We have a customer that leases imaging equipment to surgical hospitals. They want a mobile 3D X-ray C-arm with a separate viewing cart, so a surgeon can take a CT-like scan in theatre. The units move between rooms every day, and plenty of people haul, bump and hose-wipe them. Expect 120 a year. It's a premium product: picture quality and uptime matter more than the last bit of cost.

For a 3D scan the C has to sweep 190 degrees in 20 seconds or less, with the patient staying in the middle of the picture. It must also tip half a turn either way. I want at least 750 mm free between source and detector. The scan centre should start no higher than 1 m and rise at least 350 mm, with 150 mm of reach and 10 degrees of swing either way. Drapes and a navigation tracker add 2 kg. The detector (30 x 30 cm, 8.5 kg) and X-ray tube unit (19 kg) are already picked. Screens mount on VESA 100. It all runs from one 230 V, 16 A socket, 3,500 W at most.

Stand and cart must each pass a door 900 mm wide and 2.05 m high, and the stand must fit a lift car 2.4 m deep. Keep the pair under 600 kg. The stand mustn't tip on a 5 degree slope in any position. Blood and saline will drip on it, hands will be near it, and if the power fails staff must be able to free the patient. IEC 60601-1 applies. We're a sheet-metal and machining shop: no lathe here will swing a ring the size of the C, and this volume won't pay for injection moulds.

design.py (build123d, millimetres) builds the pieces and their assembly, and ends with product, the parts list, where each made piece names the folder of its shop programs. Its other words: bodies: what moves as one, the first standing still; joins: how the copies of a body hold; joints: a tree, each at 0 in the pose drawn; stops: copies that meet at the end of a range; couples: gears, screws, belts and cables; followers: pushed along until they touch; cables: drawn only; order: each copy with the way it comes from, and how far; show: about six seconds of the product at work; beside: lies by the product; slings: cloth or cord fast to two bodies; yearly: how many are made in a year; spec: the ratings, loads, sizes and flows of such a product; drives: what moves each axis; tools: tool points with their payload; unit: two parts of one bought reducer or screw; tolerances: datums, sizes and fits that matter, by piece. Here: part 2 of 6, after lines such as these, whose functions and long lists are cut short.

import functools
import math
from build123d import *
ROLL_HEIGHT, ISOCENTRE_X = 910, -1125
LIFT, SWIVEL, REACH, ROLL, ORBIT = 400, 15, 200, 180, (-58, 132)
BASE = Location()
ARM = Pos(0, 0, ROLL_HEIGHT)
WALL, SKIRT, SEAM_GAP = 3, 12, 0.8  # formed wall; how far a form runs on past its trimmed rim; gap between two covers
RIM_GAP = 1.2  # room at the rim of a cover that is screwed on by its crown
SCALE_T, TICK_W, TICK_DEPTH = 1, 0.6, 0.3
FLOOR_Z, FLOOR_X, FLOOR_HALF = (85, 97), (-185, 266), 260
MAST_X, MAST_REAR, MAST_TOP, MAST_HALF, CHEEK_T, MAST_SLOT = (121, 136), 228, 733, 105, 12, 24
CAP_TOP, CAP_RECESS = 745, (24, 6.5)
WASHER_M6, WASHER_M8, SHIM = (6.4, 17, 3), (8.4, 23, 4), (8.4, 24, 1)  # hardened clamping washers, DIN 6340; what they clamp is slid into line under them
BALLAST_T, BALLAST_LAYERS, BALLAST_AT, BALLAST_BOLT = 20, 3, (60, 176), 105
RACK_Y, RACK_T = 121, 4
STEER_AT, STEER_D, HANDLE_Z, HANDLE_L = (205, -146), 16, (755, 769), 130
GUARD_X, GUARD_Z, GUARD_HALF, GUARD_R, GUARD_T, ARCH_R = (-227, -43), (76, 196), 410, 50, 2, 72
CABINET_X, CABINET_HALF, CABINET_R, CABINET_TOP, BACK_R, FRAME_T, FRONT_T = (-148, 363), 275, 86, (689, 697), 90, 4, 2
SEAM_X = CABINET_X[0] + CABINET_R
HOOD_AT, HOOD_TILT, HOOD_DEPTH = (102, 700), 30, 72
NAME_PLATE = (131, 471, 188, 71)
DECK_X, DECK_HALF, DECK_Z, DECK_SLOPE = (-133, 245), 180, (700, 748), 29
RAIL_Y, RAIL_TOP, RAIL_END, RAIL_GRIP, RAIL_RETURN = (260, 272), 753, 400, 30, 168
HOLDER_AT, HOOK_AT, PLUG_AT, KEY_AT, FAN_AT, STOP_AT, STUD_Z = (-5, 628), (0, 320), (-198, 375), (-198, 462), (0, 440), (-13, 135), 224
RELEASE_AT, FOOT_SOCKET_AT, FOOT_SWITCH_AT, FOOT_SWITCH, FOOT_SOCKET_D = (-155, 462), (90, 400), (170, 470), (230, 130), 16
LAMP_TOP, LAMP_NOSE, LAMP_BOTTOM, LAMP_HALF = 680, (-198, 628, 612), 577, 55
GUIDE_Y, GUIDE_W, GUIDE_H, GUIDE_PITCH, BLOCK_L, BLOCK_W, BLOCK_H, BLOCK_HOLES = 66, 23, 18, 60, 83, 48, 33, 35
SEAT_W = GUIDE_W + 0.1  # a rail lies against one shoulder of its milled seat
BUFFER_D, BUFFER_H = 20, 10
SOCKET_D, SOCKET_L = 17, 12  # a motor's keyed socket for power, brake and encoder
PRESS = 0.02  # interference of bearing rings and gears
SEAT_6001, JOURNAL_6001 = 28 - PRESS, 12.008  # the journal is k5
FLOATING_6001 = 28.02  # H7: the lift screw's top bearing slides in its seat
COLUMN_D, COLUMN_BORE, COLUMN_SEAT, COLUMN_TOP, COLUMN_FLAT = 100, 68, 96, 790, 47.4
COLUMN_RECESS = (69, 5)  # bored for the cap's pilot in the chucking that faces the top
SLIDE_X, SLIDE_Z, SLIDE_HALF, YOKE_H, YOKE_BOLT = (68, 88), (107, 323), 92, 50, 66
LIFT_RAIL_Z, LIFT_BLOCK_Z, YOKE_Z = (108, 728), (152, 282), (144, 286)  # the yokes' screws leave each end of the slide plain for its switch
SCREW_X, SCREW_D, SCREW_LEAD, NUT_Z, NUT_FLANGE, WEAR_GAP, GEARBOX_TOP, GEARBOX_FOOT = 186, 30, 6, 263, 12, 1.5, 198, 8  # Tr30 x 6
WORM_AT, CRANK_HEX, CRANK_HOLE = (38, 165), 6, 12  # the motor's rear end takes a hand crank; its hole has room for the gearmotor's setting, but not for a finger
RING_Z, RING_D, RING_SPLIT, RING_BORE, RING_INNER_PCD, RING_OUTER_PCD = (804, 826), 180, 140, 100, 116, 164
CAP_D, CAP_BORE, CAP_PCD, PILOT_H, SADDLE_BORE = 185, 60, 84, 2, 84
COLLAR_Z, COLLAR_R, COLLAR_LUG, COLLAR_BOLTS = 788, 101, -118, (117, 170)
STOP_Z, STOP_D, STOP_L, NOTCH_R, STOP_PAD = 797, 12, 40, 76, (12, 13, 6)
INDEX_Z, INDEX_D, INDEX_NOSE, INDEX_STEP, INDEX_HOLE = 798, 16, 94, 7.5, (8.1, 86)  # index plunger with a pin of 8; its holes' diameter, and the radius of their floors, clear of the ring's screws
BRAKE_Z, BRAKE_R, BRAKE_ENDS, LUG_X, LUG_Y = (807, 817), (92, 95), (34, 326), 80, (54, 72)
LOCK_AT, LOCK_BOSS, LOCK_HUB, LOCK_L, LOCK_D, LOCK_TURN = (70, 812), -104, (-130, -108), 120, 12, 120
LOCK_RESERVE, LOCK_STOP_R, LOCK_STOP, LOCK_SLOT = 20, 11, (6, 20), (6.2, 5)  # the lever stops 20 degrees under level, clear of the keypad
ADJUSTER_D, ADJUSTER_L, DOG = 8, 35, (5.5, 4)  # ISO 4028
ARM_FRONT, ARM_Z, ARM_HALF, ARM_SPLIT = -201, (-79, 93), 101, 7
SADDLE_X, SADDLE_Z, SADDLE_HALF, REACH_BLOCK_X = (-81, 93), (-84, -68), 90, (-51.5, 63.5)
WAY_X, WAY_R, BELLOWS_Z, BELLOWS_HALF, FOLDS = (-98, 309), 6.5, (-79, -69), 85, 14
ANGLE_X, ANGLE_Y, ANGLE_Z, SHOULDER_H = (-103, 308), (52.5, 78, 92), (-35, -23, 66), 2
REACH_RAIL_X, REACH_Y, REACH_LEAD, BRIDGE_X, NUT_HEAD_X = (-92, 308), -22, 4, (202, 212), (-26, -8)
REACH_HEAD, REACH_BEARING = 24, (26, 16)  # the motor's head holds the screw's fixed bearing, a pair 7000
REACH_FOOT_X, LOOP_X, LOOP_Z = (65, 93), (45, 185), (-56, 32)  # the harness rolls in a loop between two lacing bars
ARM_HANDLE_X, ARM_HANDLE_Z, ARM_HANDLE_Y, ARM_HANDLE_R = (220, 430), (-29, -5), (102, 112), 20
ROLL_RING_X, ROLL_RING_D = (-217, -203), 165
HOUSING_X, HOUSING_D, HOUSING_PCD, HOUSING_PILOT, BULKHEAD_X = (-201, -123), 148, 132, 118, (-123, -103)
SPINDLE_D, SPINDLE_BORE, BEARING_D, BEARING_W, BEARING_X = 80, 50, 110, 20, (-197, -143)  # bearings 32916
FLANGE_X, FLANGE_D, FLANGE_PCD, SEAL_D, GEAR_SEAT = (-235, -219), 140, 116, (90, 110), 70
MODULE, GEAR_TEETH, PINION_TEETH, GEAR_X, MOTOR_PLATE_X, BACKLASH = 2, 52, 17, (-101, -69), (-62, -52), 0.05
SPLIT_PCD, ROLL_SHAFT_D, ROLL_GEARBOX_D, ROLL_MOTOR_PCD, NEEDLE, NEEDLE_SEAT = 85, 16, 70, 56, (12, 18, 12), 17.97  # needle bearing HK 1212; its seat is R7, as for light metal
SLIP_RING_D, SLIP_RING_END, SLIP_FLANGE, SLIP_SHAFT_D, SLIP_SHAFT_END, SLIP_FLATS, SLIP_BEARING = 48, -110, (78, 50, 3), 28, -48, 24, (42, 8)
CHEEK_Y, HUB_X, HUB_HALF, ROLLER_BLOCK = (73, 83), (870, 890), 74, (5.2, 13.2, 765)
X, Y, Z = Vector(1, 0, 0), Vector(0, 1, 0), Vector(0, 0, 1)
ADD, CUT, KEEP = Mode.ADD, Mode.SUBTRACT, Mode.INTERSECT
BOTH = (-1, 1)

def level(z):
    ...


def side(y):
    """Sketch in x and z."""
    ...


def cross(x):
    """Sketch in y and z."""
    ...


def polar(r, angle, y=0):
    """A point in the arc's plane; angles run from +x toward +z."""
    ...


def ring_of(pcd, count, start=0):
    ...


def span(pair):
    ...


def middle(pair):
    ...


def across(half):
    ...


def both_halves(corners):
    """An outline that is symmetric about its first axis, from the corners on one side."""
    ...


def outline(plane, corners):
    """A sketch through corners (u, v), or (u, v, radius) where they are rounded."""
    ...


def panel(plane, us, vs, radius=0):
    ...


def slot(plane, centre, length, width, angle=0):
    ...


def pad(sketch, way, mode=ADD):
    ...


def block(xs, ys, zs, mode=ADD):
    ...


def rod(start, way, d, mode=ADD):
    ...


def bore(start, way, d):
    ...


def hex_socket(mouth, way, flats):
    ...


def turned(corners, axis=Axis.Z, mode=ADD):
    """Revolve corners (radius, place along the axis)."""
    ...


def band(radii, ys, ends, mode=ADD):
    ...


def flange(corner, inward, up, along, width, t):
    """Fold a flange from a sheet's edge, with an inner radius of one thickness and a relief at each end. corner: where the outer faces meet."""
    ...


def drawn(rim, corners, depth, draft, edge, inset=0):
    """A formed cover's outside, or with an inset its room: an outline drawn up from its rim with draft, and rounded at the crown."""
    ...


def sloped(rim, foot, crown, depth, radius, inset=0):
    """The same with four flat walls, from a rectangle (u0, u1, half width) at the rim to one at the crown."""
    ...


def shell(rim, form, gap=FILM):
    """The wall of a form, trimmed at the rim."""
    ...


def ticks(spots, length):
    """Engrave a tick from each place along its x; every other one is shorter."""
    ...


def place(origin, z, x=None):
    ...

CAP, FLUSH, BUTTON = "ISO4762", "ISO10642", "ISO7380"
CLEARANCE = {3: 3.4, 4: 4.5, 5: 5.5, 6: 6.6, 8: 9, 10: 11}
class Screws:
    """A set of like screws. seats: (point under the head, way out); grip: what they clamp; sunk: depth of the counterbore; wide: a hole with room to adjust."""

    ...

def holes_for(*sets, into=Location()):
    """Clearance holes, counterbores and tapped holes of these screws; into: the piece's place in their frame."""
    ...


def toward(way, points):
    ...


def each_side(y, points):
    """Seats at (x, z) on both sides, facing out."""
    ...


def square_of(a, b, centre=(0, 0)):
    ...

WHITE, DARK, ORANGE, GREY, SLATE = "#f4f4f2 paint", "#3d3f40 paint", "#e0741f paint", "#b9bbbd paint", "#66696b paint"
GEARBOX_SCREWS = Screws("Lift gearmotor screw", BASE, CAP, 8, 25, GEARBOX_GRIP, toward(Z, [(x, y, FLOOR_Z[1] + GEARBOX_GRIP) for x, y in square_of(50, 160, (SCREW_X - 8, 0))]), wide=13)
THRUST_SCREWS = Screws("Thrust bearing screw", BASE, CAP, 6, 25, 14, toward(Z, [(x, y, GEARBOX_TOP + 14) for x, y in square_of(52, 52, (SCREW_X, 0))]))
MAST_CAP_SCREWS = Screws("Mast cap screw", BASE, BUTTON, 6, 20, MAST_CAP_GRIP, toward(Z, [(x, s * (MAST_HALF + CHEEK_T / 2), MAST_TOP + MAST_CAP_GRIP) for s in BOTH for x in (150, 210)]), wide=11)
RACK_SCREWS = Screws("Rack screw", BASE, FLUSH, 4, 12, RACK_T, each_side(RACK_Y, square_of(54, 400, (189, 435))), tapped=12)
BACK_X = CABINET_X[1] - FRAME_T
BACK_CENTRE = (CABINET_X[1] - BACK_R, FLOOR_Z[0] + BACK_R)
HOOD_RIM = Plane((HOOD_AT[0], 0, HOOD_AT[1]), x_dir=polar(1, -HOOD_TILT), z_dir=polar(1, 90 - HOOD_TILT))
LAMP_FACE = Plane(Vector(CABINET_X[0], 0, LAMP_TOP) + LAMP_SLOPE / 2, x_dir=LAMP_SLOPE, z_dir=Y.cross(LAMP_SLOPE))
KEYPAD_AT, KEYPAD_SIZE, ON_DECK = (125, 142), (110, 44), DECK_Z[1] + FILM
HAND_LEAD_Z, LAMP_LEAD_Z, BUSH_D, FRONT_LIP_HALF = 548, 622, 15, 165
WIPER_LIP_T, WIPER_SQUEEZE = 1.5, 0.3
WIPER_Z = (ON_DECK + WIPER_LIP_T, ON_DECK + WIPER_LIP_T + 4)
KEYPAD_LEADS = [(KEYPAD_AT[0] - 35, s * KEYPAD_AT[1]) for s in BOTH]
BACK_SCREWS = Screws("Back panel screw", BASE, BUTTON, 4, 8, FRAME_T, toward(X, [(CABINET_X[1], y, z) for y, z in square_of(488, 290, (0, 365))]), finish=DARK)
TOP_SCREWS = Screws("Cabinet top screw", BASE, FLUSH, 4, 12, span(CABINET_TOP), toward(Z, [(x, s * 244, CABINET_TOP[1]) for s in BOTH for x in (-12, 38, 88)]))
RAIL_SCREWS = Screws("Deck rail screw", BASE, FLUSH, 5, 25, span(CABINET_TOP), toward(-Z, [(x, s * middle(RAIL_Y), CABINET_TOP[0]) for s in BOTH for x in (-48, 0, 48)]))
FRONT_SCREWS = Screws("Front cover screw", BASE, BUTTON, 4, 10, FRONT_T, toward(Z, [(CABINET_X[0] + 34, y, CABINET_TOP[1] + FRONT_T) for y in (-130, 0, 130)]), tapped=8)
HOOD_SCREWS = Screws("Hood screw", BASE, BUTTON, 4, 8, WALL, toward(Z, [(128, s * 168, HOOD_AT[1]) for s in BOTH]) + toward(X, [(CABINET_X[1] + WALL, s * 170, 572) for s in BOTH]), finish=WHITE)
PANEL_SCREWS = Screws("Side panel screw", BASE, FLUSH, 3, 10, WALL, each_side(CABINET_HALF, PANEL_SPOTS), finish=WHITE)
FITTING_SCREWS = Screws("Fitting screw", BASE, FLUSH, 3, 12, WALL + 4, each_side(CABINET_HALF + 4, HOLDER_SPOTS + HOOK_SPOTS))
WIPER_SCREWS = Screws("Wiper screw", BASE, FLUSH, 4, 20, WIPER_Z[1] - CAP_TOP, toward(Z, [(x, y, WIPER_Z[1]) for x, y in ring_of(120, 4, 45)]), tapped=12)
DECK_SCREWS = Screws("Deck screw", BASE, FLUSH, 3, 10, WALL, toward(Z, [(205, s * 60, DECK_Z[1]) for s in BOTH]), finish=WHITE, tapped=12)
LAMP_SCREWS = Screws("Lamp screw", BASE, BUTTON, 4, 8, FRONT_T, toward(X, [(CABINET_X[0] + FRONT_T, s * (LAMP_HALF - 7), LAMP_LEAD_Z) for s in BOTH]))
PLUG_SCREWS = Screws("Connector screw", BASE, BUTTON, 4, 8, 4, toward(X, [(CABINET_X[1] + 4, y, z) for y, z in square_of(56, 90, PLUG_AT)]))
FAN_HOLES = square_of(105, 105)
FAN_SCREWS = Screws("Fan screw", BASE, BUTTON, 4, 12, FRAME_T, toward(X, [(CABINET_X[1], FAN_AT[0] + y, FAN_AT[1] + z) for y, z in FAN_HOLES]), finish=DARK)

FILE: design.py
def make_back_panel():
    top, start = 585, BACK_CENTRE[0] - 6
    with BuildPart() as back:
        pad(outline(side(-FLOOR_HALF), [(start, FLOOR_Z[0]), (CABINET_X[1], FLOOR_Z[0], BACK_R), (CABINET_X[1], top), (BACK_X, top),
                                        (BACK_X, FLOOR_Z[0] + FRAME_T, BACK_R - FRAME_T), (start, FLOOR_Z[0] + FRAME_T)]), Y * 2 * FLOOR_HALF)
        for y, z, count, length in ((*FAN_AT, 8, 86), (-90, 260, 10, 160), (90, 260, 10, 160)):  # air in through the fan, out below it
            for k in range(count):
                pad(slot(cross(BACK_X), (y, z + (k - (count - 1) / 2) * 12), length, 5.5), X * FRAME_T, CUT)
        for s in BOTH:  # clears the hood's corners
            pad(panel(cross(BACK_X), (s * 246, s * 270), (540, 600), 4), X * FRAME_T, CUT)
        bore((BACK_X, *PLUG_AT), X * FRAME_T, 40)
        for spot, d in ((KEY_AT, 22.5), (RELEASE_AT, 22.5), (FOOT_SOCKET_AT, FOOT_SOCKET_D + 0.5)):
            bore((BACK_X, *spot), X * FRAME_T, d)
        bore((BACK_X - 5, *WORM_AT), X * (FRAME_T + 5), CRANK_HOLE)  # for the lift's crank; drilled after bending
        holes_for(BACK_SCREWS, HOOD_SCREWS, PLUG_SCREWS, FAN_SCREWS)
    return back.part


def make_cabinet_top():
    front, nose_half, rear = CABINET_X[0] + 4.5, CABINET_HALF - 4.5, HOOD_AT[0] - 2
    with BuildPart() as top:
        pad(outline(level(CABINET_TOP[0]), both_halves([(-76, MAST_HALF + CHEEK_T + 4, 10), (140, MAST_HALF + CHEEK_T + 4, 4), (140, 176, 4), (rear, 176, 4), (rear, CABINET_HALF, 4),
                                                        (SEAM_X + 2, CABINET_HALF), (SEAM_X + 2, nose_half), (front, nose_half, CABINET_R - 4.5)])), Z * span(CABINET_TOP))
        for spot in (STOP_AT, *KEYPAD_LEADS):
            bore((*spot, CABINET_TOP[0]), Z * span(CABINET_TOP), 13)
        holes_for(TOP_SCREWS, RAIL_SCREWS, FRONT_SCREWS, HOOD_SCREWS)
    return top.part


def make_front_cover():
    x, t, half, low = CABINET_X[0], FRONT_T, CABINET_HALF, GUARD_Z[1] - 6
    with BuildPart() as cover:
        pad(outline(level(low), both_halves([(SEAM_X + 1, half), (x, half, CABINET_R)])), Z * (CABINET_TOP[1] + t - low))
        pad(outline(level(low), both_halves([(SEAM_X + 2, half - t), (x + t, half - t, CABINET_R - t)])), Z * (CABINET_TOP[1] + t - low), CUT)
        flange((x, -FRONT_LIP_HALF, CABINET_TOP[1] + t), -Z, X, Y * 2 * FRONT_LIP_HALF, 44, t)
        bore((x, 0, LAMP_LEAD_Z), X * t, BUSH_D)
        bore((x, 0, STUD_Z), X * t, 6.6)
        holes_for(FRONT_SCREWS, LAMP_SCREWS)
    return cover.part


PANEL_RIM = side(-FLOOR_HALF)


def side_panel_form(inset=0):
    depth, top = CABINET_HALF - FLOOR_HALF, CABINET_TOP[0] - 0.5
    seam = HOOD_AT[1] - 2 - (358 - HOOD_AT[0]) * math.tan(math.radians(HOOD_TILT))
    corners = [(SEAM_X + 2, top, 8), (SEAM_X + 2, 198, 12), (-17, 145, 12), (292, 158, 100), (358, seam, 8), (118, top, 20)]
    x, z, length, height = NAME_PLATE
    with BuildPart() as form:
        add(drawn(PANEL_RIM, corners, depth, 3, 6, inset))
        for rise, grow in ((-2, inset / 4), (1, inset / 4 + 5)):
            with BuildSketch(PANEL_RIM.offset(depth - inset + rise)):
                with Locations((x, z)):
                    RectangleRounded(length - 7 + 2 * grow, height - 7 + 2 * grow, 25 + grow)
        loft(ruled=True, mode=CUT)
    return form.part


def make_side_panel():
    with BuildPart() as cover:
        shell(PANEL_RIM, side_panel_form)
        bore((HOLDER_AT[0], -CABINET_HALF, HAND_LEAD_Z), Y * WALL, 4.5)
        holes_for(PANEL_SCREWS, FITTING_SCREWS)
    return cover.part


def hood_form(inset=0):
    tilt = math.radians(HOOD_TILT)
    length = (CABINET_X[1] + WALL - HOOD_AT[0]) / math.cos(tilt)
    return sloped(HOOD_RIM, (0, length, CABINET_HALF), (HOOD_DEPTH / math.tan(tilt), length - HOOD_DEPTH * math.tan(tilt), CABINET_HALF - 4), HOOD_DEPTH, 22, inset)


def make_hood():
    with BuildPart() as hood:
        shell(HOOD_RIM, hood_form)
        pad(panel(level(660), (80, MAST_REAR + 4), (STEER_AT[1] - 12, 122), 7), Z * 60, CUT)  # it slides on past mast and steering shaft
        holes_for(HOOD_SCREWS)
    return hood.part


DECK_RIM = level(DECK_Z[0])


def deck_form(inset=0):
    return sloped(DECK_RIM, (*DECK_X, DECK_HALF), (DECK_X[0] + DECK_SLOPE, DECK_X[1] - 3, DECK_HALF - 3), span(DECK_Z), 9, inset)


def make_deck():
    with BuildPart() as deck:
        shell(DECK_RIM, deck_form, RIM_GAP)
        for spot, d in (((0, 0), COLUMN_D + 6), (STEER_AT, 34), (STOP_AT, 22.5), *((spot, 9) for spot in KEYPAD_LEADS)):
            bore((*spot, CAP_TOP - 1), Z * (WALL + 2), d)
        holes_for(WIPER_SCREWS, DECK_SCREWS)
    return deck.part


def make_deck_seal():  # a bead under the deck's rim and along the hood's seam keeps spills from the electrics
    low, width = CABINET_TOP[1], 5
    with BuildPart() as bead:
        pad(panel(level(low), DECK_X, across(DECK_HALF), 9), Z * (DECK_Z[0] + RIM_GAP - low))
        block((HOOD_AT[0] - width, HOOD_AT[0] + width), across(RAIL_Y[0] - 1), (low, HOOD_AT[1] + 1))
        pad(panel(level(low), (DECK_X[0] + width, DECK_X[1] - width), across(DECK_HALF - width), 4), Z * 10, CUT)
        block((CABINET_X[0], DECK_X[0] + 2 * width), across(FRONT_LIP_HALF), (low, low + FRONT_T), CUT)
        add(split(hood_form(), HOOD_RIM, mode=Mode.PRIVATE), mode=CUT)
    return bead.part


def make_steering_seal():  # V-ring 30, drawn free: it is stretched onto the hub and its lip bends on the deck
    with BuildPart() as seal:
        turned([(14.6, 2.5), (18, 2.5), (20, -0.7), (21, -0.7), (19, 3), (19, 6.5), (14.6, 6.5)])
    return seal.part


def make_mast_cap():
    t = CAP_TOP - MAST_TOP
    with BuildPart() as cap:
        pad(panel(level(MAST_TOP), (-70, MAST_REAR + 2), across(164), 12), Z * t)
        for spot, d in (((0, 0), COLUMN_D + 4), (STEER_AT, STEER_D + 2), (STOP_AT, 36), ((SCREW_X, 0), FLOATING_6001), ((middle(SLIDE_X), 0), 6),
                        *((spot, 14) for spot in KEYPAD_LEADS)):
            bore((*spot, MAST_TOP), Z * t, d)
        for seat in MAST_CAP_SCREWS.seats:
            bore((seat.position.X, seat.position.Y, CAP_TOP), -Z * CAP_RECESS[1], CAP_RECESS[0])
        holes_for(MAST_CAP_SCREWS, WIPER_SCREWS, DECK_SCREWS)
    return cap.part


def wiper_blank():
    (low, top), inner = WIPER_Z, COLUMN_D / 2 + 1
    with BuildPart() as wiper:
        turned([(inner, low), (69, low), (69, top - 1.5), (67.5, top), (inner, top)])
    return wiper.part


def make_wiper():
    with BuildPart() as wiper:
        add(wiper_blank())
        holes_for(WIPER_SCREWS)
    return wiper.part


def make_wiper_lip():  # it lies on the column, its flat and its scale
    r, flat, strip = COLUMN_D / 2 - WIPER_SQUEEZE, COLUMN_FLAT - WIPER_SQUEEZE, COLUMN_SCALE_W / 2
    with BuildPart() as lip:
        with BuildSketch(level(ON_DECK)):
            Circle(r)
            add(outline(Plane.XY, [(-r, r), (-r, -flat), (-strip, -flat), (-strip, -flat - SCALE_T), (strip, -flat - SCALE_T), (strip, -flat), (r, -flat), (r, r)]), mode=KEEP)
        way = extrude(amount=WIPER_LIP_T, mode=Mode.PRIVATE)
        rod((0, 0, ON_DECK), Z * WIPER_LIP_T, 138)
        add(way, mode=CUT)
        holes_for(WIPER_SCREWS)
    return lip.part


def make_deck_rail():
    (inner, outer), t, radius = RAIL_Y, span(RAIL_Y), 24
    taper_end, under = RAIL_END - radius - t - 12, RAIL_TOP - RAIL_GRIP
    with BuildPart() as rail:
        pad(outline(level(CABINET_TOP[1]), [(SEAM_X, inner), (RAIL_END - t, inner, radius), (RAIL_END - t, RAIL_RETURN), (RAIL_END, RAIL_RETURN), (RAIL_END, outer, radius + t), (SEAM_X, outer)]), Z * (RAIL_TOP - CABINET_TOP[1]))
        pad(outline(side(0), [(60, CABINET_TOP[1]), (taper_end, under), (RAIL_END, under), (RAIL_END, CABINET_TOP[1])]), Y * outer, CUT)
        holes_for(RAIL_SCREWS)
    return rail.part


def make_rail_nose():
    """The leaning corner between the deck's front and a rail."""
    reach, t, start = SEAM_X - DECK_X[0], span(RAIL_Y), DECK_HALF + 1
    with BuildPart() as nose:
        for inset, mode in ((0, ADD), (t, CUT)):
            for z, lean in ((CABINET_TOP[1], 0), (RAIL_TOP, DECK_SLOPE)):
                with BuildSketch(level(z)):
                    with Locations((SEAM_X, start)):
                        Ellipse(reach - lean - inset, RAIL_Y[1] - start - inset)
            loft(ruled=True, mode=mode)
        block((SEAM_X - reach - 1, SEAM_X), (start, CABINET_HALF), (CABINET_TOP[1], RAIL_TOP), KEEP)
    return nose.part


def make_lamp_housing():
    x, (nose, upper, lower) = CABINET_X[0], LAMP_NOSE
    with BuildPart() as housing:
        pad(outline(side(-LAMP_HALF), [(x, LAMP_TOP), (nose, upper, 3), (nose, lower, 6), (x, LAMP_BOTTOM)]), Y * 2 * LAMP_HALF)
        pad(outline(side(2.5 - LAMP_HALF), [(x, LAMP_TOP - 3.6), (nose + 2.5, upper - 1), (nose + 2.5, lower + 1.3), (x, LAMP_BOTTOM + 3)]), Y * (2 * LAMP_HALF - 5), CUT)
        pad(panel(LAMP_FACE, across(24), across(LAMP_HALF - 14), 4), LAMP_FACE.z_dir * -4, CUT)
        for seat in LAMP_SCREWS.seats:
            y, z = seat.position.Y, seat.position.Z
            block((x - 12, x), (y - 5.5, y + 5.5), (z - 5.5, z + 5.5))
            bore((x, y, z), -X * 9, 5)
    return housing.part


def make_lamp_lens():
    with BuildPart() as lens:
        pad(panel(Plane.XY, across(31), across(LAMP_HALF - 1), 6), Z * 4)
    return lens.part


def make_switch_holder():
    """A clip for the hand switch; x along the cabinet, z up, the panel at y = 0."""
    with BuildPart() as holder:
        pad(panel(side(0), across(22), across(22), 6), -Y * 4)
        pad(panel(level(-20), across(22), (-46, -2), 6), Z * 40)
        bore((0, -25, -20), Z * 40, 32.6)
        block(across(9), (-47, -4), across(20), CUT)
        holes_for(FITTING_SCREWS, into=Pos(HOLDER_AT[0], -CABINET_HALF, HOLDER_AT[1]))
    return holder.part


def make_hand_switch():
    with BuildPart() as switch:
        turned([(0, -56), (4, -56), (11, -34), (16, -22), (16, 20), (19.5, 20), (19.5, 48, 8), (9, 50), (9, 58, 3), (0, 58)])
    return switch.part


def make_lift_crank():  # drawn folded, as it hangs in the far switch holder
    with BuildPart() as crank:
        turned([(0, 20), (19, 20), (19, 34), (0, 34)])
        block(across(9), (3, 11), (-60, 21))
        rod((0, -4.5, -58), Z * 66, 16)
        with BuildSketch(Plane((0, 0, 27), z_dir=X)) as section:
            RegularPolygon(CRANK_HEX / 2, 6, major_radius=False)
        pad(section.sketch, X * -80)
    return crank.part


def make_cable_hook():
    with BuildPart() as hook:
        pad(panel(side(0), across(25), across(38), 9), -Y * 4)
        pad(outline(cross(-14), [(-4, -18), (-46, -18, 10), (-46, 20, 3), (-39, 20, 3), (-39, -10, 5), (-9, -10, 5), (-9, 20), (-4, 20)]), X * 28)
        holes_for(FITTING_SCREWS, into=Pos(HOOK_AT[0], -CABINET_HALF, HOOK_AT[1]))
    return hook.part


def make_connector():
    x = CABINET_X[1]
    with BuildPart() as connector:
        pad(panel(cross(x), (PLUG_AT[0] - 35, PLUG_AT[0] + 35), (PLUG_AT[1] - 55, PLUG_AT[1] + 55), 5), X * 4)
        pad(outline(side(PLUG_AT[0] - 21), [(x + 4, PLUG_AT[1] + 55), (x + 62, PLUG_AT[1] + 50, 16), (x + 44, PLUG_AT[1] - 55, 14), (x + 4, PLUG_AT[1] - 55)]), Y * 42)
        rod((x, *PLUG_AT), -X * 20, 38)
        holes_for(PLUG_SCREWS)
    return connector.part


def make_button(head):
    """A 22 mm panel switch; the panel's face is z = 0."""
    with BuildPart() as button:
        turned([(0, -40), (11, -40), (11, 0), (14, 0), (14, 6), *head])
    return button.part


def make_mains_inlet():
    """A keyed 22 mm panel inlet with shrouded pins."""
    with BuildPart() as inlet:
        add(make_button([(12, 6), (12, 20), (9, 20), (9, 8), (0, 8)]))
        block((8, 10), across(1.5), (8, 20))
        for x, y in ring_of(9, 3):
            rod((x, y, 8), Z * 7, 2.5)
    return inlet.part


def make_foot_socket():  # M12, A-coded, IEC 61076-2-101: its plug fits nothing else on stand or cart
    with BuildPart() as socket:
        turned([(0, -24), (6.5, -24), (6.5, -12), (FOOT_SOCKET_D / 2, -12), (FOOT_SOCKET_D / 2, 0), (10, 0), (10, 3), (7.5, 3), (7.5, 13), (6, 13), (6, 4), (4.1, 4), (4.1, 13), (0, 13)])
        block((3, 5), across(0.75), (4, 13), CUT)
        for x, y in ring_of(5, 4, 45):
            bore((x, y, 13), -Z * 8, 1)
    return socket.part


def make_foot_switch():
    length, width = FOOT_SWITCH
    with BuildPart() as switch:
        pad(panel(Plane.XY, across(length / 2), across(width / 2), 12), Z * 14)
        for s in BOTH:
            pad(outline(cross(s * 12), [(8 - width / 2, 14), (width / 2 - 8, 14), (width / 2 - 8, 22, 4), (8 - width / 2, 38, 6)]), X * s * (length / 2 - 22))
    return switch.part


def make_earth_stud():
    with BuildPart() as stud:
        turned([(0, -12), (3, -12), (3, 0), (9, 0), (9, 4), (3, 5), (3, 22, 1), (0, 22)])
    return stud.part


def make_fan():
    """120 x 25, behind a panel's inner face at z = 0."""
    with BuildPart() as fan:
        pad(panel(Plane.XY, across(60), across(60), 6), -Z * 25)
        bore((0, 0, 0), -Z * 25, 114)
        rod((0, 0, -2), -Z * 21, 44)
        with Locations((0, 0, -12.5)):
            with PolarLocations(39, 7):
                Box(40, 24, 1.5, rotation=(35, 0, 0))
        for x, y in FAN_HOLES:
            bore((x, y, 0), -Z * 10.5, 4)
    return fan.part


def make_slab(length, width, t, radius=3):
    with BuildPart() as slab:
        pad(panel(Plane.XY, across(length / 2), across(width / 2), radius), Z * t)
    return slab.part


# ---------------------------------------------------------------- electrics in the cabinet
# name: side, (width, height, depth), middles (x, z)
UNITS = {"Servo drive": (-1, (40, 120, 100), [(-34 + 46 * k, 570) for k in range(4)]), "Controller": (-1, (150, 90, 45), [(25, 285)]),
         "Contactor": (-1, (45, 80, 80), [(275, 510)]), "Supply 24 V": (-1, (60, 150, 100), [(280, 330)]),
         "Inverter": (1, (190, 250, 100), [(45, 510)]), "Supply 48 V": (1, (70, 190, 105), [(290, 455)]), "Mains filter": (1, (60, 80, 60), [(290, 270)]),
         "Generator contactor": (1, (45, 80, 80), [(205, 310)]), "Capacitor store": (1, (80, 170, 100), [(200, 530)])}
UNIT_SCREWS = Screws("Unit screw", BASE, BUTTON, 4, 6, 2, [((x, s * (RACK_Y + 2), z + v * (size[1] / 2 + 7)), Y * s) for s, size, spots in UNITS.values() for x, z in spots for v in BOTH])
BOARD_AT, BOARD_SIZE, BOARD_T, BOARD_HOLES, BOARD_RISE = (40, 415), (180, 90), 1.6, (170, 80), 10
RACK_BAR_AT, RACK_BAR_L, TRANSFORMER_HALF, TRANSFORMER_H, BATTERY = (-50, 472), 80, 94, 204, (180, 54, 62)
BOARD_HOLE_SPOTS = [*square_of(*BOARD_HOLES), (0, 0)]
BOARD_SPOTS = [(BOARD_AT[0] + x, BOARD_AT[1] + z) for x, z in BOARD_HOLE_SPOTS]
BOARD_PLUGS = {"foot switch": (-69, 34), "drives": (-46, 34), "stop": (-22, 34), "lamps": (0, 34), "hand switch": (22, 34), "contactor": (44, 34), "generator": (66, 34),
               "monitor": (-68, -34), "controller": (-44, -34), "lift switches": (-22, -34), "fan": (0, -34), "key": (22, -34), "supply": (44, -34), "arc": (66, -34)}
BOARD_SCREWS = Screws("Board screw", BASE, CAP, 3, 6, BOARD_T, toward(-Y, [(x, RACK_T - RACK_Y - BOARD_RISE - BOARD_T, z) for x, z in BOARD_SPOTS]))


def make_rack(s):
    with BuildPart() as rack:
        pad(outline(side(s * RACK_Y), [(-58, 205, 6), (335, 205, 6), (335, 585, 6), (225, 665, 6), (-58, 665, 6)]), Y * -s * RACK_T)
        bore((190, s * RACK_Y, 400), Y * -s * RACK_T, 40)
        holes_for(RACK_SCREWS, UNIT_SCREWS)
        for x, z in BOARD_SPOTS * (s < 0):
            bore((x, -RACK_Y, z), Y * RACK_T, 4.2)
        if s < 0:
            bore((RACK_BAR_AT[0], -RACK_Y, RACK_BAR_AT[1]), Y * RACK_T, 5)
    return rack.part


def make_unit(width, height, depth):
    """A cased unit on a back plate, with cooling ribs and a terminal strip; z stands off the rack."""
    with BuildPart() as unit:
        pad(panel(Plane.XY, across(width / 2), across(height / 2 + 14), 3), Z * 2)
        block(across(width / 2), across(height / 2), (2, depth - 8))
        block((-width / 2 + 4, -width / 2 + 16), across(height / 2 - 10), (depth - 8, depth))
        with Locations((width / 2, 0, depth / 2 - 4)):
            with Locations(*((0, 0, k * 8) for k in range(-int(depth / 24), int(depth / 24) + 1))):
                Box(12, height, 4, mode=CUT)
        for v in BOTH:
            bore((0, v * (height / 2 + 7), 0), Z * 2, CLEARANCE[4])
    return unit.part


def make_transformer():
    with BuildPart() as transformer:
        pad(panel(Plane.XY, across(120), across(52), 6), Z * 4)
        block(across(TRANSFORMER_HALF), across(46), (4, TRANSFORMER_H))
        pad(panel(level(36), across(62), across(52), 14), Z * 136)
        for s in BOTH:
            bore((s * BALLAST_BOLT, 20, 0), Z * 4, CLEARANCE[10])
    return transformer.part


def make_battery():
    length, width, height = BATTERY
    with BuildPart() as battery:
        pad(panel(Plane.XY, across(120), (22 - width, 22), 6), Z * 4)
        pad(panel(Plane.XY, across(length / 2), (22 - width, 22), 4), Z * height)
        for s in BOTH:
            bore((s * BALLAST_BOLT, 0, 0), Z * 4, CLEARANCE[10])
    return battery.part


def make_safety_board():
    with BuildPart() as board:
        pad(panel(Plane.XY, across(BOARD_SIZE[0] / 2), across(BOARD_SIZE[1] / 2), 3), Z * BOARD_T)
        for x, y in BOARD_HOLE_SPOTS:
            bore((x, y, 0), Z * BOARD_T, 3.2)
    return board.part


# ---------------------------------------------------------------- lift
BLOCK_SQUARE = square_of(BLOCK_HOLES, BLOCK_HOLES)
NUT_TOP = SLIDE_Z[1]
SCREW_CORE, HUB_SHOULDER = SCREW_D - SCREW_LEAD - 1, GEARBOX_TOP - 6  # the thread's root; where the worm reducer holds its hollow shaft

LIFT_BLOCK_SCREWS = Screws("Lift block screw", BASE, CAP, 6, 20, 13, toward(-X, [(SLIDE_X[0] + 7, s * GUIDE_Y + u, z + v) for s in BOTH for z in LIFT_BLOCK_Z for u, v in BLOCK_SQUARE]), sunk=7)
NUT_BRACKET_SCREWS = Screws("Lift bracket screw", BASE, CAP, 8, 30, 11, toward(-X, [(SLIDE_X[0] + 9, y, z) for y, z in square_of(24, 36, (0, (NUT_Z + NUT_TOP) / 2))]), sunk=9)
YOKE_SCREWS = Screws("Yoke screw", BASE, CAP, 10, 80, 58, toward(-X, [(11 - SLIDE_X[0], y, z) for height in YOKE_Z for y, z in square_of(2 * YOKE_BOLT, 24, (0, height))]), sunk=11)
YOKE_FOOT_SCREWS = Screws("Yoke foot screw", BASE, CAP, 8, 30, 11, toward(X, [(SLIDE_X[1] - 9, y, z) for height in YOKE_Z for y, z in square_of(66, 24, (0, height))]), sunk=9)
LIFT_NUT_SCREWS = Screws("Lift nut screw", BASE, CAP, 6, 25, NUT_FLANGE, toward(-Z, [(SCREW_X + x, y, NUT_Z - NUT_FLANGE) for x, y in ring_of(56, 4, 45)]))
CAP_SCREWS = Screws("Column cap screw", BASE, CAP, 8, 25, 5.5, toward(Z, [(x, y, COLUMN_TOP + 5.5) for x, y in ring_of(CAP_PCD, 12, 15)]), sunk=8.5)
RING_SCREWS = Screws("Swivel ring screw", BASE, CAP, 6, 25, 14, toward(Z, [(x, y, RING_Z[0] + 14) for x, y in ring_of(RING_OUTER_PCD, 12, 180)[1:]]), sunk=7, tapped=15)  # none over the stop's notch


def guide_section(plane, play=0):
    """The rail's section, with its base on the first axis."""
    half = GUIDE_W / 2 + play
    right = [(half, -play), (half, 8 + play), (half - 3, 10 + play), (half - 3, 12 - play), (half, 14 - play), (half, GUIDE_H + play)]
    return outline(plane, [*right, *((-u, v) for u, v in reversed(right))])


def make_guide_rail(length, holes):
    """Along x, its base on z = 0."""
    with BuildPart() as rail:
        pad(guide_section(cross(0)), X * length)
        with Locations(*((x, 0, GUIDE_H) for x in holes)):
            CounterBoreHole(3.5, 5.5, 9)
    return rail.part


def make_guide_block():
    with BuildPart() as carriage:
        block(across(BLOCK_L / 2), across(BLOCK_W / 2), (7, BLOCK_H - 1))
        block(across(BLOCK_L / 2 - 12), across(BLOCK_W / 2), (7, BLOCK_H))
        pad(guide_section(cross(-BLOCK_L / 2), 0.03), X * BLOCK_L, CUT)
        for x, y in BLOCK_SQUARE:
            bore((x, y, BLOCK_H), -Z * 9, 6)
    return carriage.part


def make_buffer():
    with BuildPart() as buffer:
        turned([(0, -6), (3, -6), (3, 0), (BUFFER_D / 2, 0), (BUFFER_D / 2, BUFFER_H, 2), (0, BUFFER_H)])
    return buffer.part


def make_sensor(length):
    with BuildPart() as sensor:
        rod((0, 0, 0), Z * length, 8)
    return sensor.part


def slide_plate_blank(stock=0):
    with BuildPart() as plate:
        pad(panel(cross(SLIDE_X[0] - stock), across(SLIDE_HALF), SLIDE_Z, 6), X * (span(SLIDE_X) + 2 * stock))
    return plate.part


def make_slide_plate():  # ground on both sides
    with BuildPart() as plate:
        add(slide_plate_blank())
        holes_for(LIFT_BLOCK_SCREWS, NUT_BRACKET_SCREWS, YOKE_FOOT_SCREWS)
    return plate.part


def make_yoke_half(s):
    """Half of a column clamp: the cap (-1), or the half on the slide (1)."""
    with BuildPart() as yoke:
        pad(outline(level(-YOKE_H / 2), both_halves([(s, 80, 3), (s * SLIDE_X[0], 80, 6)])), Z * YOKE_H)
        bore((0, 0, -YOKE_H / 2), Z * YOKE_H, COLUMN_SEAT)
        holes_for(YOKE_SCREWS, YOKE_FOOT_SCREWS, into=Pos(0, 0, YOKE_Z[0]))
    return yoke.part


def make_lift_bracket():  # narrow enough for a driver to pass to the yokes' screws
    neck, half = MAST_SLOT - 3, 26
    with BuildPart() as bracket:
        pad(outline(level(NUT_Z), both_halves([(SCREW_X + 32, half, 8), (SCREW_X - 30, half, 10), (SCREW_X - 42, neck, 14), (SLIDE_X[1], neck)])), Z * (NUT_TOP - NUT_Z))
        bore((SCREW_X, 0, NUT_Z), Z * (NUT_TOP - NUT_Z), 43)  # the nut is centred on its screw, then tightened
        holes_for(NUT_BRACKET_SCREWS, LIFT_NUT_SCREWS)
    return bracket.part

def column_blank():
    with BuildPart() as column:
        r, seat, inner, shoulder = COLUMN_D / 2, COLUMN_SEAT / 2, COLUMN_BORE / 2, YOKE_Z[1] + YOKE_H / 2
        recess, floor = COLUMN_RECESS[0] / 2, COLUMN_TOP - COLUMN_RECESS[1]
        turned([(inner, SLIDE_Z[0]), (seat - 1, SLIDE_Z[0]), (seat, SLIDE_Z[0] + 1), (seat, shoulder), (r, shoulder), (r, COLUMN_TOP),
                (recess + 0.5, COLUMN_TOP), (recess, COLUMN_TOP - 0.5), (recess, floor), (inner, floor)])
    return column.part


COLUMN_SCALE_Z, COLUMN_SCALE_W = (335, COLUMN_TOP - 3), 24


def make_column():
    with BuildPart() as column:
        add(column_blank())
        block(across(COLUMN_D / 2), (-COLUMN_D, -COLUMN_FLAT), (COLUMN_SCALE_Z[0] - 3, COLUMN_TOP), CUT)
        bore((0, 0, middle(YOKE_Z)), -X * COLUMN_D, 40)  # the harness enters here
        holes_for(CAP_SCREWS)
    return column.part


def make_strip_scale(length, width, travel, step):
    with BuildPart() as strip:
        pad(panel(Plane.XY, across(width / 2), across(length / 2), width / 2 - 1), Z * SCALE_T)
        ticks([Pos(-0.25 * width, k * step - travel / 2, SCALE_T) for k in range(travel // step + 1)], 0.5 * width)
    return strip.part


def make_lift_gearmotor():
    """A worm reducer with an upright hollow shaft, and its servo motor."""
    x, low, foot, worm = SCREW_X, FLOOR_Z[1], FLOOR_Z[1] + SHIM[2], WORM_AT
    with BuildPart() as motor:
        pad(panel(level(foot), (x - 46, x + 30), across(94), 8), Z * GEARBOX_FOOT)
        rod((x, 0, foot), Z * (low + 32 - foot), 76)
        pad(panel(level(low + 32), (x - 44, x + 44), (-44, 66), 10), Z * (GEARBOX_TOP - low - 32))
        rod((x + 44, *worm), X * 10, 56)
        pad(panel(cross(x + 54), (worm[0] - 30, worm[0] + 30), (worm[1] - 30, worm[1] + 30), 7), X * 100)
        rod((x + 114, worm[0] - 30, worm[1]), -Y * SOCKET_L, SOCKET_D)
        hex_socket((x + 154, *worm), -X * 12, CRANK_HEX)
        bore((x, 0, low + 32), Z * (HUB_SHOULDER - low - 32), 30.1)
        bore((x, 0, HUB_SHOULDER), Z * (GEARBOX_TOP - HUB_SHOULDER), 26.1)
        holes_for(GEARBOX_SCREWS, THRUST_SCREWS)
    return motor.part


def make_lift_hub():
    with BuildPart() as hub:
        rod((SCREW_X, 0, FLOOR_Z[1] + 32.1), Z * (HUB_SHOULDER - FLOOR_Z[1] - 32.2), 30)
        rod((SCREW_X, 0, FLOOR_Z[1] + 32.1), Z * (GEARBOX_TOP - FLOOR_Z[1] - 32.6), 26)
        bore((SCREW_X, 0, FLOOR_Z[1] + 40), Z * 70, 18.02)
        block((SCREW_X, SCREW_X + 11.8), across(3.02), (FLOOR_Z[1] + 40, GEARBOX_TOP), CUT)
    return hub.part


def make_thrust_housing():
    with BuildPart() as housing:
        pad(panel(level(GEARBOX_TOP), (SCREW_X - 34, SCREW_X + 34), across(34), 6), Z * 14)
        rod((SCREW_X, 0, GEARBOX_TOP), Z * 30, 56)
        bore((SCREW_X, 0, GEARBOX_TOP), Z * 30, 34)  # a press sleeve reaches the ring through it
        bore((SCREW_X, 0, GEARBOX_TOP + 16), Z * 14, 42.1)
        holes_for(THRUST_SCREWS)
    return housing.part


def make_lift_screw():  # bought with its ends machined to order; thread and key are drawn plain
    shoulder = GEARBOX_TOP + 31
    with BuildPart() as screw:
        turned([(0, 142), (9, 142), (9, GEARBOX_TOP + 2), (12 + PRESS / 2, GEARBOX_TOP + 2), (12 + PRESS / 2, shoulder), (SCREW_D / 2, shoulder), (SCREW_D / 2, MAST_TOP - 2),
                (SCREW_CORE / 2, MAST_TOP - 2), (SCREW_CORE / 2, MAST_TOP + 1), (8, MAST_TOP + 1), (8, MAST_TOP + 2),
                (JOURNAL_6001 / 2, MAST_TOP + 2), (JOURNAL_6001 / 2, CAP_TOP - 1), (0, CAP_TOP - 1)])
        block((0, 11.5), across(3), (148, 190))
    return screw.part


def make_lift_nut():
    low = NUT_Z - NUT_FLANGE
    with BuildPart() as nut:
        turned([(SCREW_D / 2 + 0.05, low), (35, low), (35, NUT_Z), (21, NUT_Z), (21, NUT_TOP - 2), (SCREW_D / 2 + 0.05, NUT_TOP - 2)])
        block(across(21.1), across(4.05), (low, low + 4 + WEAR_GAP), CUT)
        holes_for(LIFT_NUT_SCREWS, into=Pos(SCREW_X, 0))
    return nut.part


def make_safety_nut():  # it follows the nut unloaded, keyed by two dogs; a worn nut settles on it, and the gap shows the wear
    top = NUT_Z - NUT_FLANGE - WEAR_GAP
    with BuildPart() as nut:
        rod((0, 0, top), -Z * 3 * SCREW_LEAD, 42)
        block(across(20.5), across(4), (top, top + 4 + WEAR_GAP))
        bore((0, 0, NUT_Z), -Z * 40, SCREW_D + 0.1)
    return nut.part


# ---------------------------------------------------------------- swivel
SADDLE_TOP = ROLL_HEIGHT + SADDLE_Z[1]
SADDLE_SCREWS = Screws("Saddle screw", BASE, CAP, 8, 20, 7, toward(Z, [(x, y, SADDLE_TOP - 9) for x, y in ring_of(RING_INNER_PCD, 20) if abs(y) < GUIDE_Y - BLOCK_W / 2]), sunk=9, tapped=16)  # fore and aft, between the blocks
COLLAR_SCREWS = Screws("Collar screw", BASE, CAP, 5, 45, RING_Z[1] - COLLAR_Z - 6, toward(-Z, [(x, y, COLLAR_Z + 6) for x, y in square_of(*COLLAR_BOLTS)]), sunk=6, tapped=16)
REACH_BLOCK_SCREWS = Screws("Reach block screw", BASE, CAP, 6, 16, 9, toward(-Z, [(x + u, s * GUIDE_Y + v, RING_Z[1] + 7) for s in BOTH for x in REACH_BLOCK_X for u, v in BLOCK_SQUARE]), sunk=7)
REACH_BRACKET_SCREWS = Screws("Reach bracket screw", BASE, CAP, 5, 50, 38, toward(Z, [(x, y, SADDLE_TOP + 38) for x, y in square_of(14, 25, (middle(REACH_FOOT_X), REACH_Y))]), tapped=16)
LOCK_TIP, LOCK_THREAD_END, BRAKE_ROOM = -LUG_Y[1], -LUG_Y[1] - 2, BRAKE_Z[1] + 1.2 - COLLAR_Z
COLLAR_EAR = [v / 2 + 8.5 for v in COLLAR_BOLTS]
LOCK_STOP_AT = Vector(LOCK_AT[0], LOCK_HUB[1] - LOCK_SLOT[1] + 0.5, LOCK_AT[1] - LOCK_STOP_R)
STOP_FLANKS = [Rot(0, 0, -s * SWIVEL) * place((0, s * (STOP_D / 2 + STOP_PAD[2]), STOP_Z), Y * -s, -X) for s in BOTH]


def column_cap_blank():
    pilot, low, seat, rim = COLUMN_RECESS[0] / 2 - 0.03, COLUMN_TOP - 3, RING_D / 2 + 0.02, RING_Z[0] + PILOT_H
    with BuildPart() as cap:
        turned([(CAP_BORE / 2, low), (pilot - 0.5, low), (pilot, low + 0.5), (pilot, COLUMN_TOP), (CAP_D / 2, COLUMN_TOP), (CAP_D / 2, rim),
                (seat + 0.5, rim), (seat, rim - 0.5), (seat, RING_Z[0]), (CAP_BORE / 2, RING_Z[0])])
    return cap.part


def make_column_cap():  # its rim centres the swivel ring
    with BuildPart() as cap:
        add(column_cap_blank())
        with BuildSketch(level(COLUMN_TOP)) as notch:  # the stop pin swings in it
            add(outline(Plane.XY, both_halves([(p.X, p.Y) for p in ((STOP_FLANKS[1] * Pos(r, 0)).position for r in (CAP_D, CAP_BORE / 2))])))
            Circle(NOTCH_R, mode=CUT)
            fillet(notch.vertices().sort_by(Axis.X)[-2:], 3.1)
        extrude(amount=20, mode=CUT)
        holes_for(CAP_SCREWS, RING_SCREWS)
        for k in range(-2, 3):  # the swivel pin's steps
            rim = (Rot(0, 0, k * INDEX_STEP) * Pos(0, -CAP_D / 2 - 1)).position
            bore(rim + Z * INDEX_Z, rim * (INDEX_HOLE[1] / rim.length - 1), INDEX_HOLE[0])
    return cap.part


def swivel_race(play):
    r, z = RING_SPLIT / 2 + play, middle(RING_Z)
    return [(r, z - 4), (r + 4, z), (r, z + 4)]


def make_swivel_outer():
    with BuildPart() as ring:
        turned([(RING_D / 2, RING_Z[0]), (RING_SPLIT / 2 + 0.05, RING_Z[0]), *swivel_race(0.05), (RING_SPLIT / 2 + 0.05, RING_Z[1] - 1), (RING_D / 2, RING_Z[1] - 1)])
        holes_for(RING_SCREWS)
    return ring.part


def make_swivel_inner():
    with BuildPart() as ring:
        turned([(RING_BORE / 2, RING_Z[0] + 1), (RING_SPLIT / 2, RING_Z[0] + 1), *swivel_race(0), (RING_SPLIT / 2, RING_Z[1]), (RING_BORE / 2, RING_Z[1])])
        holes_for(SADDLE_SCREWS)
    return ring.part


def make_swivel_collar():
    (x, z), ear, rear = LOCK_AT, COLLAR_EAR, LUG_X + 8
    with BuildPart() as collar:
        with BuildSketch(level(COLLAR_Z)) as plan:
            Circle(COLLAR_R)
            add(panel(Plane.XY, (COLLAR_LUG, 0), across(14), 4))
            add(panel(Plane.XY, across(14), (COLLAR_LUG, 0), 4))  # for the swivel pin
            add(outline(Plane.XY, [(-ear[0], ear[1], 8), (rear, ear[1], 8), (rear, LOCK_BOSS, 4), (x - 14, LOCK_BOSS, 4), (x - 24, -ear[1], 9), (-ear[0], -ear[1], 8)]))
            fillet([v for v in plan.vertices() if abs(Vector(v).length - COLLAR_R) < 0.01 and abs(v.Y) > 1], 9)
            Circle(RING_D / 2 + 0.5, mode=CUT)
        extrude(amount=RING_Z[1] - COLLAR_Z)
        bore((0, 0, COLLAR_Z), Z * BRAKE_ROOM, 2 * BRAKE_R[1] + 3)  # room for the brake band and its lugs
        pad(panel(level(COLLAR_Z), (0, LUG_X + 2), across(-LOCK_THREAD_END), 5.5), Z * BRAKE_ROOM, CUT)
        bore((x, LOCK_BOSS, z), Y * (LOCK_THREAD_END - LOCK_BOSS), LOCK_D)
        bore((x, ear[1], z), -Y * (ear[1] + LOCK_THREAD_END), ADJUSTER_D)
        bore(LOCK_STOP_AT, Y * (LOCK_STOP[1] + 1), LOCK_STOP[0] - PRESS)
        bore((COLLAR_LUG, 0, STOP_Z), X * STOP_L, STOP_D - PRESS)
        bore((0, COLLAR_LUG, INDEX_Z), Y * (-INDEX_NOSE - COLLAR_LUG), INDEX_D)
        holes_for(COLLAR_SCREWS)
    return collar.part


def make_swivel_pin():  # an index plunger, drawn pulled out and turned into its rest notch; z = 0 is its seat on the collar
    r, nose = INDEX_D / 2, COLLAR_LUG + INDEX_NOSE
    with BuildPart() as plunger:
        turned([(0, nose), (r - 0.8, nose), (r, nose + 0.8), (r, 0), (10.5, 0), (10.5, 8), (5, 8), (5, 16), (12.5, 16), (12.5, 34, 3), (0, 34)])
    return plunger.part


def hoop(radii):
    """A strip round the swivel ring, open to the rear."""
    with BuildPart() as strip:
        revolve(panel(Plane.XZ.rotated((0, 0, BRAKE_ENDS[0])), radii, BRAKE_Z), Axis.Z, span(BRAKE_ENDS))
    return strip.part


def make_brake_band():  # the lock screw pushes one lug, the adjuster holds the other, and the band closes on the fixed ring
    return hoop(BRAKE_R)


def make_brake_lining():
    return hoop((RING_D / 2, BRAKE_R[0]))


def make_band_lug():
    with BuildPart() as lug:
        with BuildSketch(level(-span(BRAKE_Z) / 2)):
            add(outline(Plane.XY, [(LOCK_AT[0] - 6, LUG_Y[0]), (LUG_X, LUG_Y[0]), (LUG_X, LUG_Y[1], 4), (LOCK_AT[0] - 6, LUG_Y[1])]))
            Circle(BRAKE_R[1], mode=CUT)
        extrude(amount=span(BRAKE_Z))
        bore((LOCK_AT[0], LUG_Y[1], 0), -Y * (DOG[1] + 0.5), DOG[0] + 0.2)
    return lug.part


def make_band_adjuster():  # set from outside until the lever is tight when level; its 5 mm take up 1 mm of lining
    r, top = ADJUSTER_D / 2, ADJUSTER_L - DOG[1]
    with BuildPart() as screw:
        turned([(0, -DOG[1]), (DOG[0] / 2, -DOG[1]), (DOG[0] / 2, 0), (r - 0.5, 0), (r, 0.5), (r, top - 0.5), (r - 0.5, top), (0, top)])
        hex_socket((0, 0, top), -Z * 5, 4)
    return screw.part


def lock_screw_blank():
    """Along z, from the shoulder behind its dog point."""
    r, length = LOCK_D / 2, LOCK_TIP - LOCK_HUB[0]
    with BuildPart() as screw:
        turned([(0, -DOG[1]), (DOG[0] / 2 - 0.5, -DOG[1]), (DOG[0] / 2, 0.5 - DOG[1]), (DOG[0] / 2, 0), (r - 1.5, 0), (r, 1.5), (r, length - 0.6), (r - 0.6, length), (0, length)])
    return screw.part


def make_lock_screw():
    with BuildPart() as screw:
        add(lock_screw_blank())
        bore((0, -LOCK_D, LOCK_TIP - middle(LOCK_HUB)), Y * 2 * LOCK_D, 4)
    return screw.part


def make_lock_lever():
    with BuildPart() as lever:
        pad(slot(side(LOCK_HUB[0] + 10), (LOCK_L / 2 - 6.5, 0), LOCK_L + 13, 26), -Y * 10)
        rod((0, LOCK_HUB[0], 0), Y * span(LOCK_HUB), 26)
        bore((0, LOCK_HUB[0], 0), Y * span(LOCK_HUB), LOCK_D + 0.02)
        bore((0, middle(LOCK_HUB), -13), Z * 26, 4)
        width, depth = LOCK_SLOT
        play = math.degrees((width - LOCK_STOP[0]) / 2 / LOCK_STOP_R)
        ends = (play - 90 - LOCK_TURN, LOCK_RESERVE - 90 - play)  # the stop pin runs in this slot
        band((LOCK_STOP_R - width / 2, LOCK_STOP_R + width / 2), (LOCK_HUB[1] - depth, LOCK_HUB[1]), ends, CUT)
        for angle in ends:
            bore(polar(LOCK_STOP_R, angle, LOCK_HUB[1]), -Y * depth, width)
    return lever.part


def saddle_blank(stock=0):
    bottom, height = RING_Z[1] - PILOT_H - stock, span(SADDLE_Z) + PILOT_H + 2 * stock
    with BuildPart() as saddle:
        pad(panel(level(bottom), SADDLE_X, across(SADDLE_HALF), 6), Z * height)
        bore((0, 0, bottom), Z * height, SADDLE_BORE)
    return saddle.part


def make_saddle():  # ground for the blocks, and faced for the ring round its spigot
    with BuildPart() as saddle:
        add(saddle_blank())
        with BuildSketch(level(RING_Z[1])):
            add(panel(Plane.XY, SADDLE_X, across(SADDLE_HALF)))
            Circle(RING_BORE / 2 - 0.04, mode=CUT)
        extrude(amount=-PILOT_H, mode=CUT)
        holes_for(SADDLE_SCREWS, COLLAR_SCREWS, REACH_BLOCK_SCREWS, REACH_BRACKET_SCREWS)
    return saddle.part


def make_bellows(length, web):
    """A pleated cover along x, between two end strips; web: the height of a pleat's cloth."""
    (low, top), strip = BELLOWS_Z, 0.5
    pleats = [(strip + (length - 2 * strip) * k / (2 * FOLDS), top - web if k % 2 else low) for k in range(2 * FOLDS + 1)]
    with BuildPart() as bellows:
        pad(outline(side(-BELLOWS_HALF), [(0, top), (0, low), *pleats, (length, low), (length, top), (length - strip, top), *((x, z + web) for x, z in reversed(pleats)), (strip, top)]), Y * 2 * BELLOWS_HALF)
    return bellows.part


# ---------------------------------------------------------------- cross arm: reach and roll
PINION_ANGLE = 90 - 5.5 * 360 / GEAR_TEETH  # in a gap of the gear, whose keyway is up
PINION_AT = ring_of(MODULE * (GEAR_TEETH + PINION_TEETH), 1, PINION_ANGLE)[0]
ARM_INSIDE = (ARM_Z[0] + WALL, ARM_Z[1] - WALL)
REACH_RAIL_HOLES = [20 + k * GUIDE_PITCH for k in range(7)]
HANDLE_SPOTS = [(x, -14) for x in (262, 296)]
ARM_DRAFT, DARK_RIM = 1.5, 54
REACH_BEARING_X = BRIDGE_X[1] + (REACH_HEAD - REACH_BEARING[1]) / 2
REACH_BUFFER_Z, FRONT_BUFFER_AT = 31, (GUIDE_Y + 8, -58)
SADDLE_BAR_AT, ARM_BAR_AT, SADDLE_BAR_L, ARM_BAR_L = (LOOP_X[0] - 5, REACH_Y + 18, LOOP_Z[0] + 10), (LOOP_X[1] - 5, ANGLE_Y[1], LOOP_Z[1] - 10), 35, 80
LOOP_Y, REACH_LEAD_Z, REACH_SOCKET_X, ROLL_SOCKET_X = (5, 15, 25, 33.5), 68, 285, 100  # reach, imaging, orbit and roll cable

REACH_RAIL_SCREWS = Screws("Reach rail screw", ARM, CAP, 6, 20, 9, toward(-Z, [(REACH_RAIL_X[0] + x, s * GUIDE_Y, ANGLE_Z[0] - 9) for s in BOTH for x in REACH_RAIL_HOLES]), tapped=12.5)
BULKHEAD_SCREWS = Screws("Bulkhead screw", ARM, CAP, 8, 40, 20, toward(-X, [(BULKHEAD_X[0], s * middle(ANGLE_Y[1:]), z) for s in BOTH for z in (-26, 32, 56)]))
HOUSING_SCREWS = Screws("Roll housing screw", ARM, CAP, 8, 30, 11, toward(X, [(BULKHEAD_X[0] + 11, y, z) for y, z in ring_of(HOUSING_PCD, 8, PINION_ANGLE + 22.5)]), sunk=9)
ROLL_RING_SCREWS = Screws("Roll ring screw", ARM, FLUSH, 4, 25, 16, toward(-X, [(ROLL_RING_X[0], y, z) for y, z in ring_of(HOUSING_PCD - 4, 4, 45)]))
CROSS_PLATE_SCREWS = Screws("Cross plate screw", ARM, FLUSH, 5, 25, span(ANGLE_Y[1:]), each_side(ANGLE_Y[2], [(middle(xs), z) for xs in (MOTOR_PLATE_X, BRIDGE_X) for z in (16, 38)]))
ROLL_MOTOR_SCREWS = Screws("Roll motor screw", ARM, FLUSH, 5, 16, 10, toward(-X, [(MOTOR_PLATE_X[0], PINION_AT[0] + y, PINION_AT[1] + z) for y, z in ring_of(ROLL_MOTOR_PCD, 4, 30)]))
REACH_MOTOR_SCREWS = Screws("Reach motor screw", ARM, FLUSH, 4, 16, 10, toward(-X, [(BRIDGE_X[0], REACH_Y + y, z) for y, z in ring_of(42, 4, 45)]))
REACH_NUT_SCREWS = Screws("Reach nut screw", ARM, CAP, 4, 16, 8, toward(-X, [(NUT_HEAD_X[0] - 8, REACH_Y, s * 16) for s in BOTH]))
ARM_TOP_SCREWS = Screws("Arm top screw", ARM, FLUSH, 3, 10, WALL, toward(Z, [(middle(xs), s * 45, ARM_Z[1]) for xs in (BULKHEAD_X, BRIDGE_X) for s in BOTH]), finish=WHITE)
ARM_BOTTOM_SCREWS = Screws("Arm bottom screw", ARM, FLUSH, 3, 10, WALL, toward(-Z, [(middle(BULKHEAD_X), s * 52, ARM_Z[0]) for s in BOTH]), finish=DARK)
ARM_HANDLE_SCREWS = Screws("Arm handle screw", ARM, FLUSH, 5, 30, ARM_HANDLE_Y[1] - ANGLE_Y[2], each_side(ARM_HANDLE_Y[1], HANDLE_SPOTS), tapped=14.5)
RETAINER_SCREWS = Screws("Gear retainer screw", ARM, FLUSH, 3, 10, 2, toward(X, [(GEAR_X[1] + 2, y, z) for y, z in ring_of((GEAR_SEAT + SPINDLE_BORE) / 2, 4, 45)]))
SPLIT_SCREWS = Screws("Gear clamp screw", ARM, CAP, 5, 30, span(GEAR_X) / 2, toward(X, [(GEAR_X[1], y, z) for y, z in ring_of(SPLIT_PCD, 8, 22.5)]), tapped=17)
HUB_SCREWS = Screws("Hub screw", ARM, CAP, 10, 25, 10, toward(-X, [(FLANGE_X[0] - 10, y, z) for y, z in ring_of(FLANGE_PCD, 8, 22.5)]), sunk=10)
SLIP_FACE = ISOCENTRE_X + HUB_X[0]
SLIP_RING_SCREWS = Screws("Slip ring screw", ARM, CAP, 4, 12, SLIP_FLANGE[2], toward(-X, [(SLIP_FACE - SLIP_FLANGE[2], 0, s * (SLIP_FLANGE[0] / 2 - 7)) for s in BOTH]))


def angle_section():
    (lip, inner, outer), (seat, floor, top) = ANGLE_Y, ANGLE_Z
    return [(lip, seat - SHOULDER_H), (outer, seat - SHOULDER_H), (outer, top), (inner, top), (inner, floor), (lip, floor)]


def make_arm_angle():  # the rail's seat and shoulder are milled
    with BuildPart() as angle:
        pad(outline(cross(ANGLE_X[0]), angle_section()), X * span(ANGLE_X))
        block(ANGLE_X, (0, GUIDE_Y + SEAT_W / 2), (ANGLE_Z[0] - SHOULDER_H, ANGLE_Z[0]), CUT)
        bore(ARM_BAR_AT, Y * span(ANGLE_Y[1:]), 5)
        holes_for(REACH_RAIL_SCREWS, BULKHEAD_SCREWS, CROSS_PLATE_SCREWS, ARM_HANDLE_SCREWS)
    return angle.part


def make_bulkhead():
    with BuildPart() as plate:
        pad(panel(cross(BULKHEAD_X[0]), across(ANGLE_Y[2] + 1), ARM_INSIDE, 16), X * span(BULKHEAD_X))
        bore((BULKHEAD_X[0], 0, 0), X * span(BULKHEAD_X), 108)
        bore((BULKHEAD_X[0], 0, 0), X * 3.5, HOUSING_PILOT + 0.05)
        bore((BULKHEAD_X[1], *PINION_AT), -X * (NEEDLE[2] + 2), NEEDLE_SEAT)
        for s in BOTH:
            bore((BULKHEAD_X[1], s * FRONT_BUFFER_AT[0], FRONT_BUFFER_AT[1]), -X * 10, 6)
        holes_for(BULKHEAD_SCREWS, HOUSING_SCREWS, ARM_TOP_SCREWS, ARM_BOTTOM_SCREWS)
    return plate.part


def roll_housing_blank():
    (front, rear), r, seat, shoulder = HOUSING_X, HOUSING_D / 2, BEARING_D / 2, BEARING_D / 2 - 4
    with BuildPart() as housing:
        turned([(seat + 0.5, front), (r, front), (r, rear), (HOUSING_PILOT / 2, rear), (HOUSING_PILOT / 2, rear + 2.5), (HOUSING_PILOT / 2 - 0.5, rear + 3), (seat + 0.5, rear + 3), (seat, rear + 2.5),
                (seat, BEARING_X[1]), (shoulder, BEARING_X[1]), (shoulder, BEARING_X[0] + BEARING_W), (seat, BEARING_X[0] + BEARING_W), (seat, front + 0.5)], Axis.X)
    return housing.part


def make_roll_housing():
    with BuildPart() as housing:
        add(roll_housing_blank())
        holes_for(HOUSING_SCREWS, ROLL_RING_SCREWS)
    return housing.part


def make_arm_face():  # closes the arm behind the scale ring
    with BuildPart() as face:
        pad(panel(cross(ARM_FRONT), across(ARM_HALF - 2), ARM_Z, 16), -X * 2)
        bore((ARM_FRONT, 0, 0), -X * 2, BEARING_D + 2)
        holes_for(ROLL_RING_SCREWS)
    return face.part


def roll_ring_blank():
    (front, rear), r = ROLL_RING_X, ROLL_RING_D / 2
    with BuildPart() as ring:
        turned([(SEAL_D[0] / 2 + 3, front), (r - 1, front), (r, front + 1), (r, rear), (SEAL_D[1] / 2, rear), (SEAL_D[1] / 2, rear - 12), (SEAL_D[0] / 2 + 3, rear - 12)], Axis.X)
    return ring.part


def make_roll_ring():
    with BuildPart() as ring:
        add(roll_ring_blank())
        for y, z in ring_of(ROLL_RING_D, 24):  # the scale's ticks are dots
            bore((middle(ROLL_RING_X), y, z), Vector(0, -y, -z).normalized() * 1.2, 2)
        holes_for(ROLL_RING_SCREWS)
    return ring.part
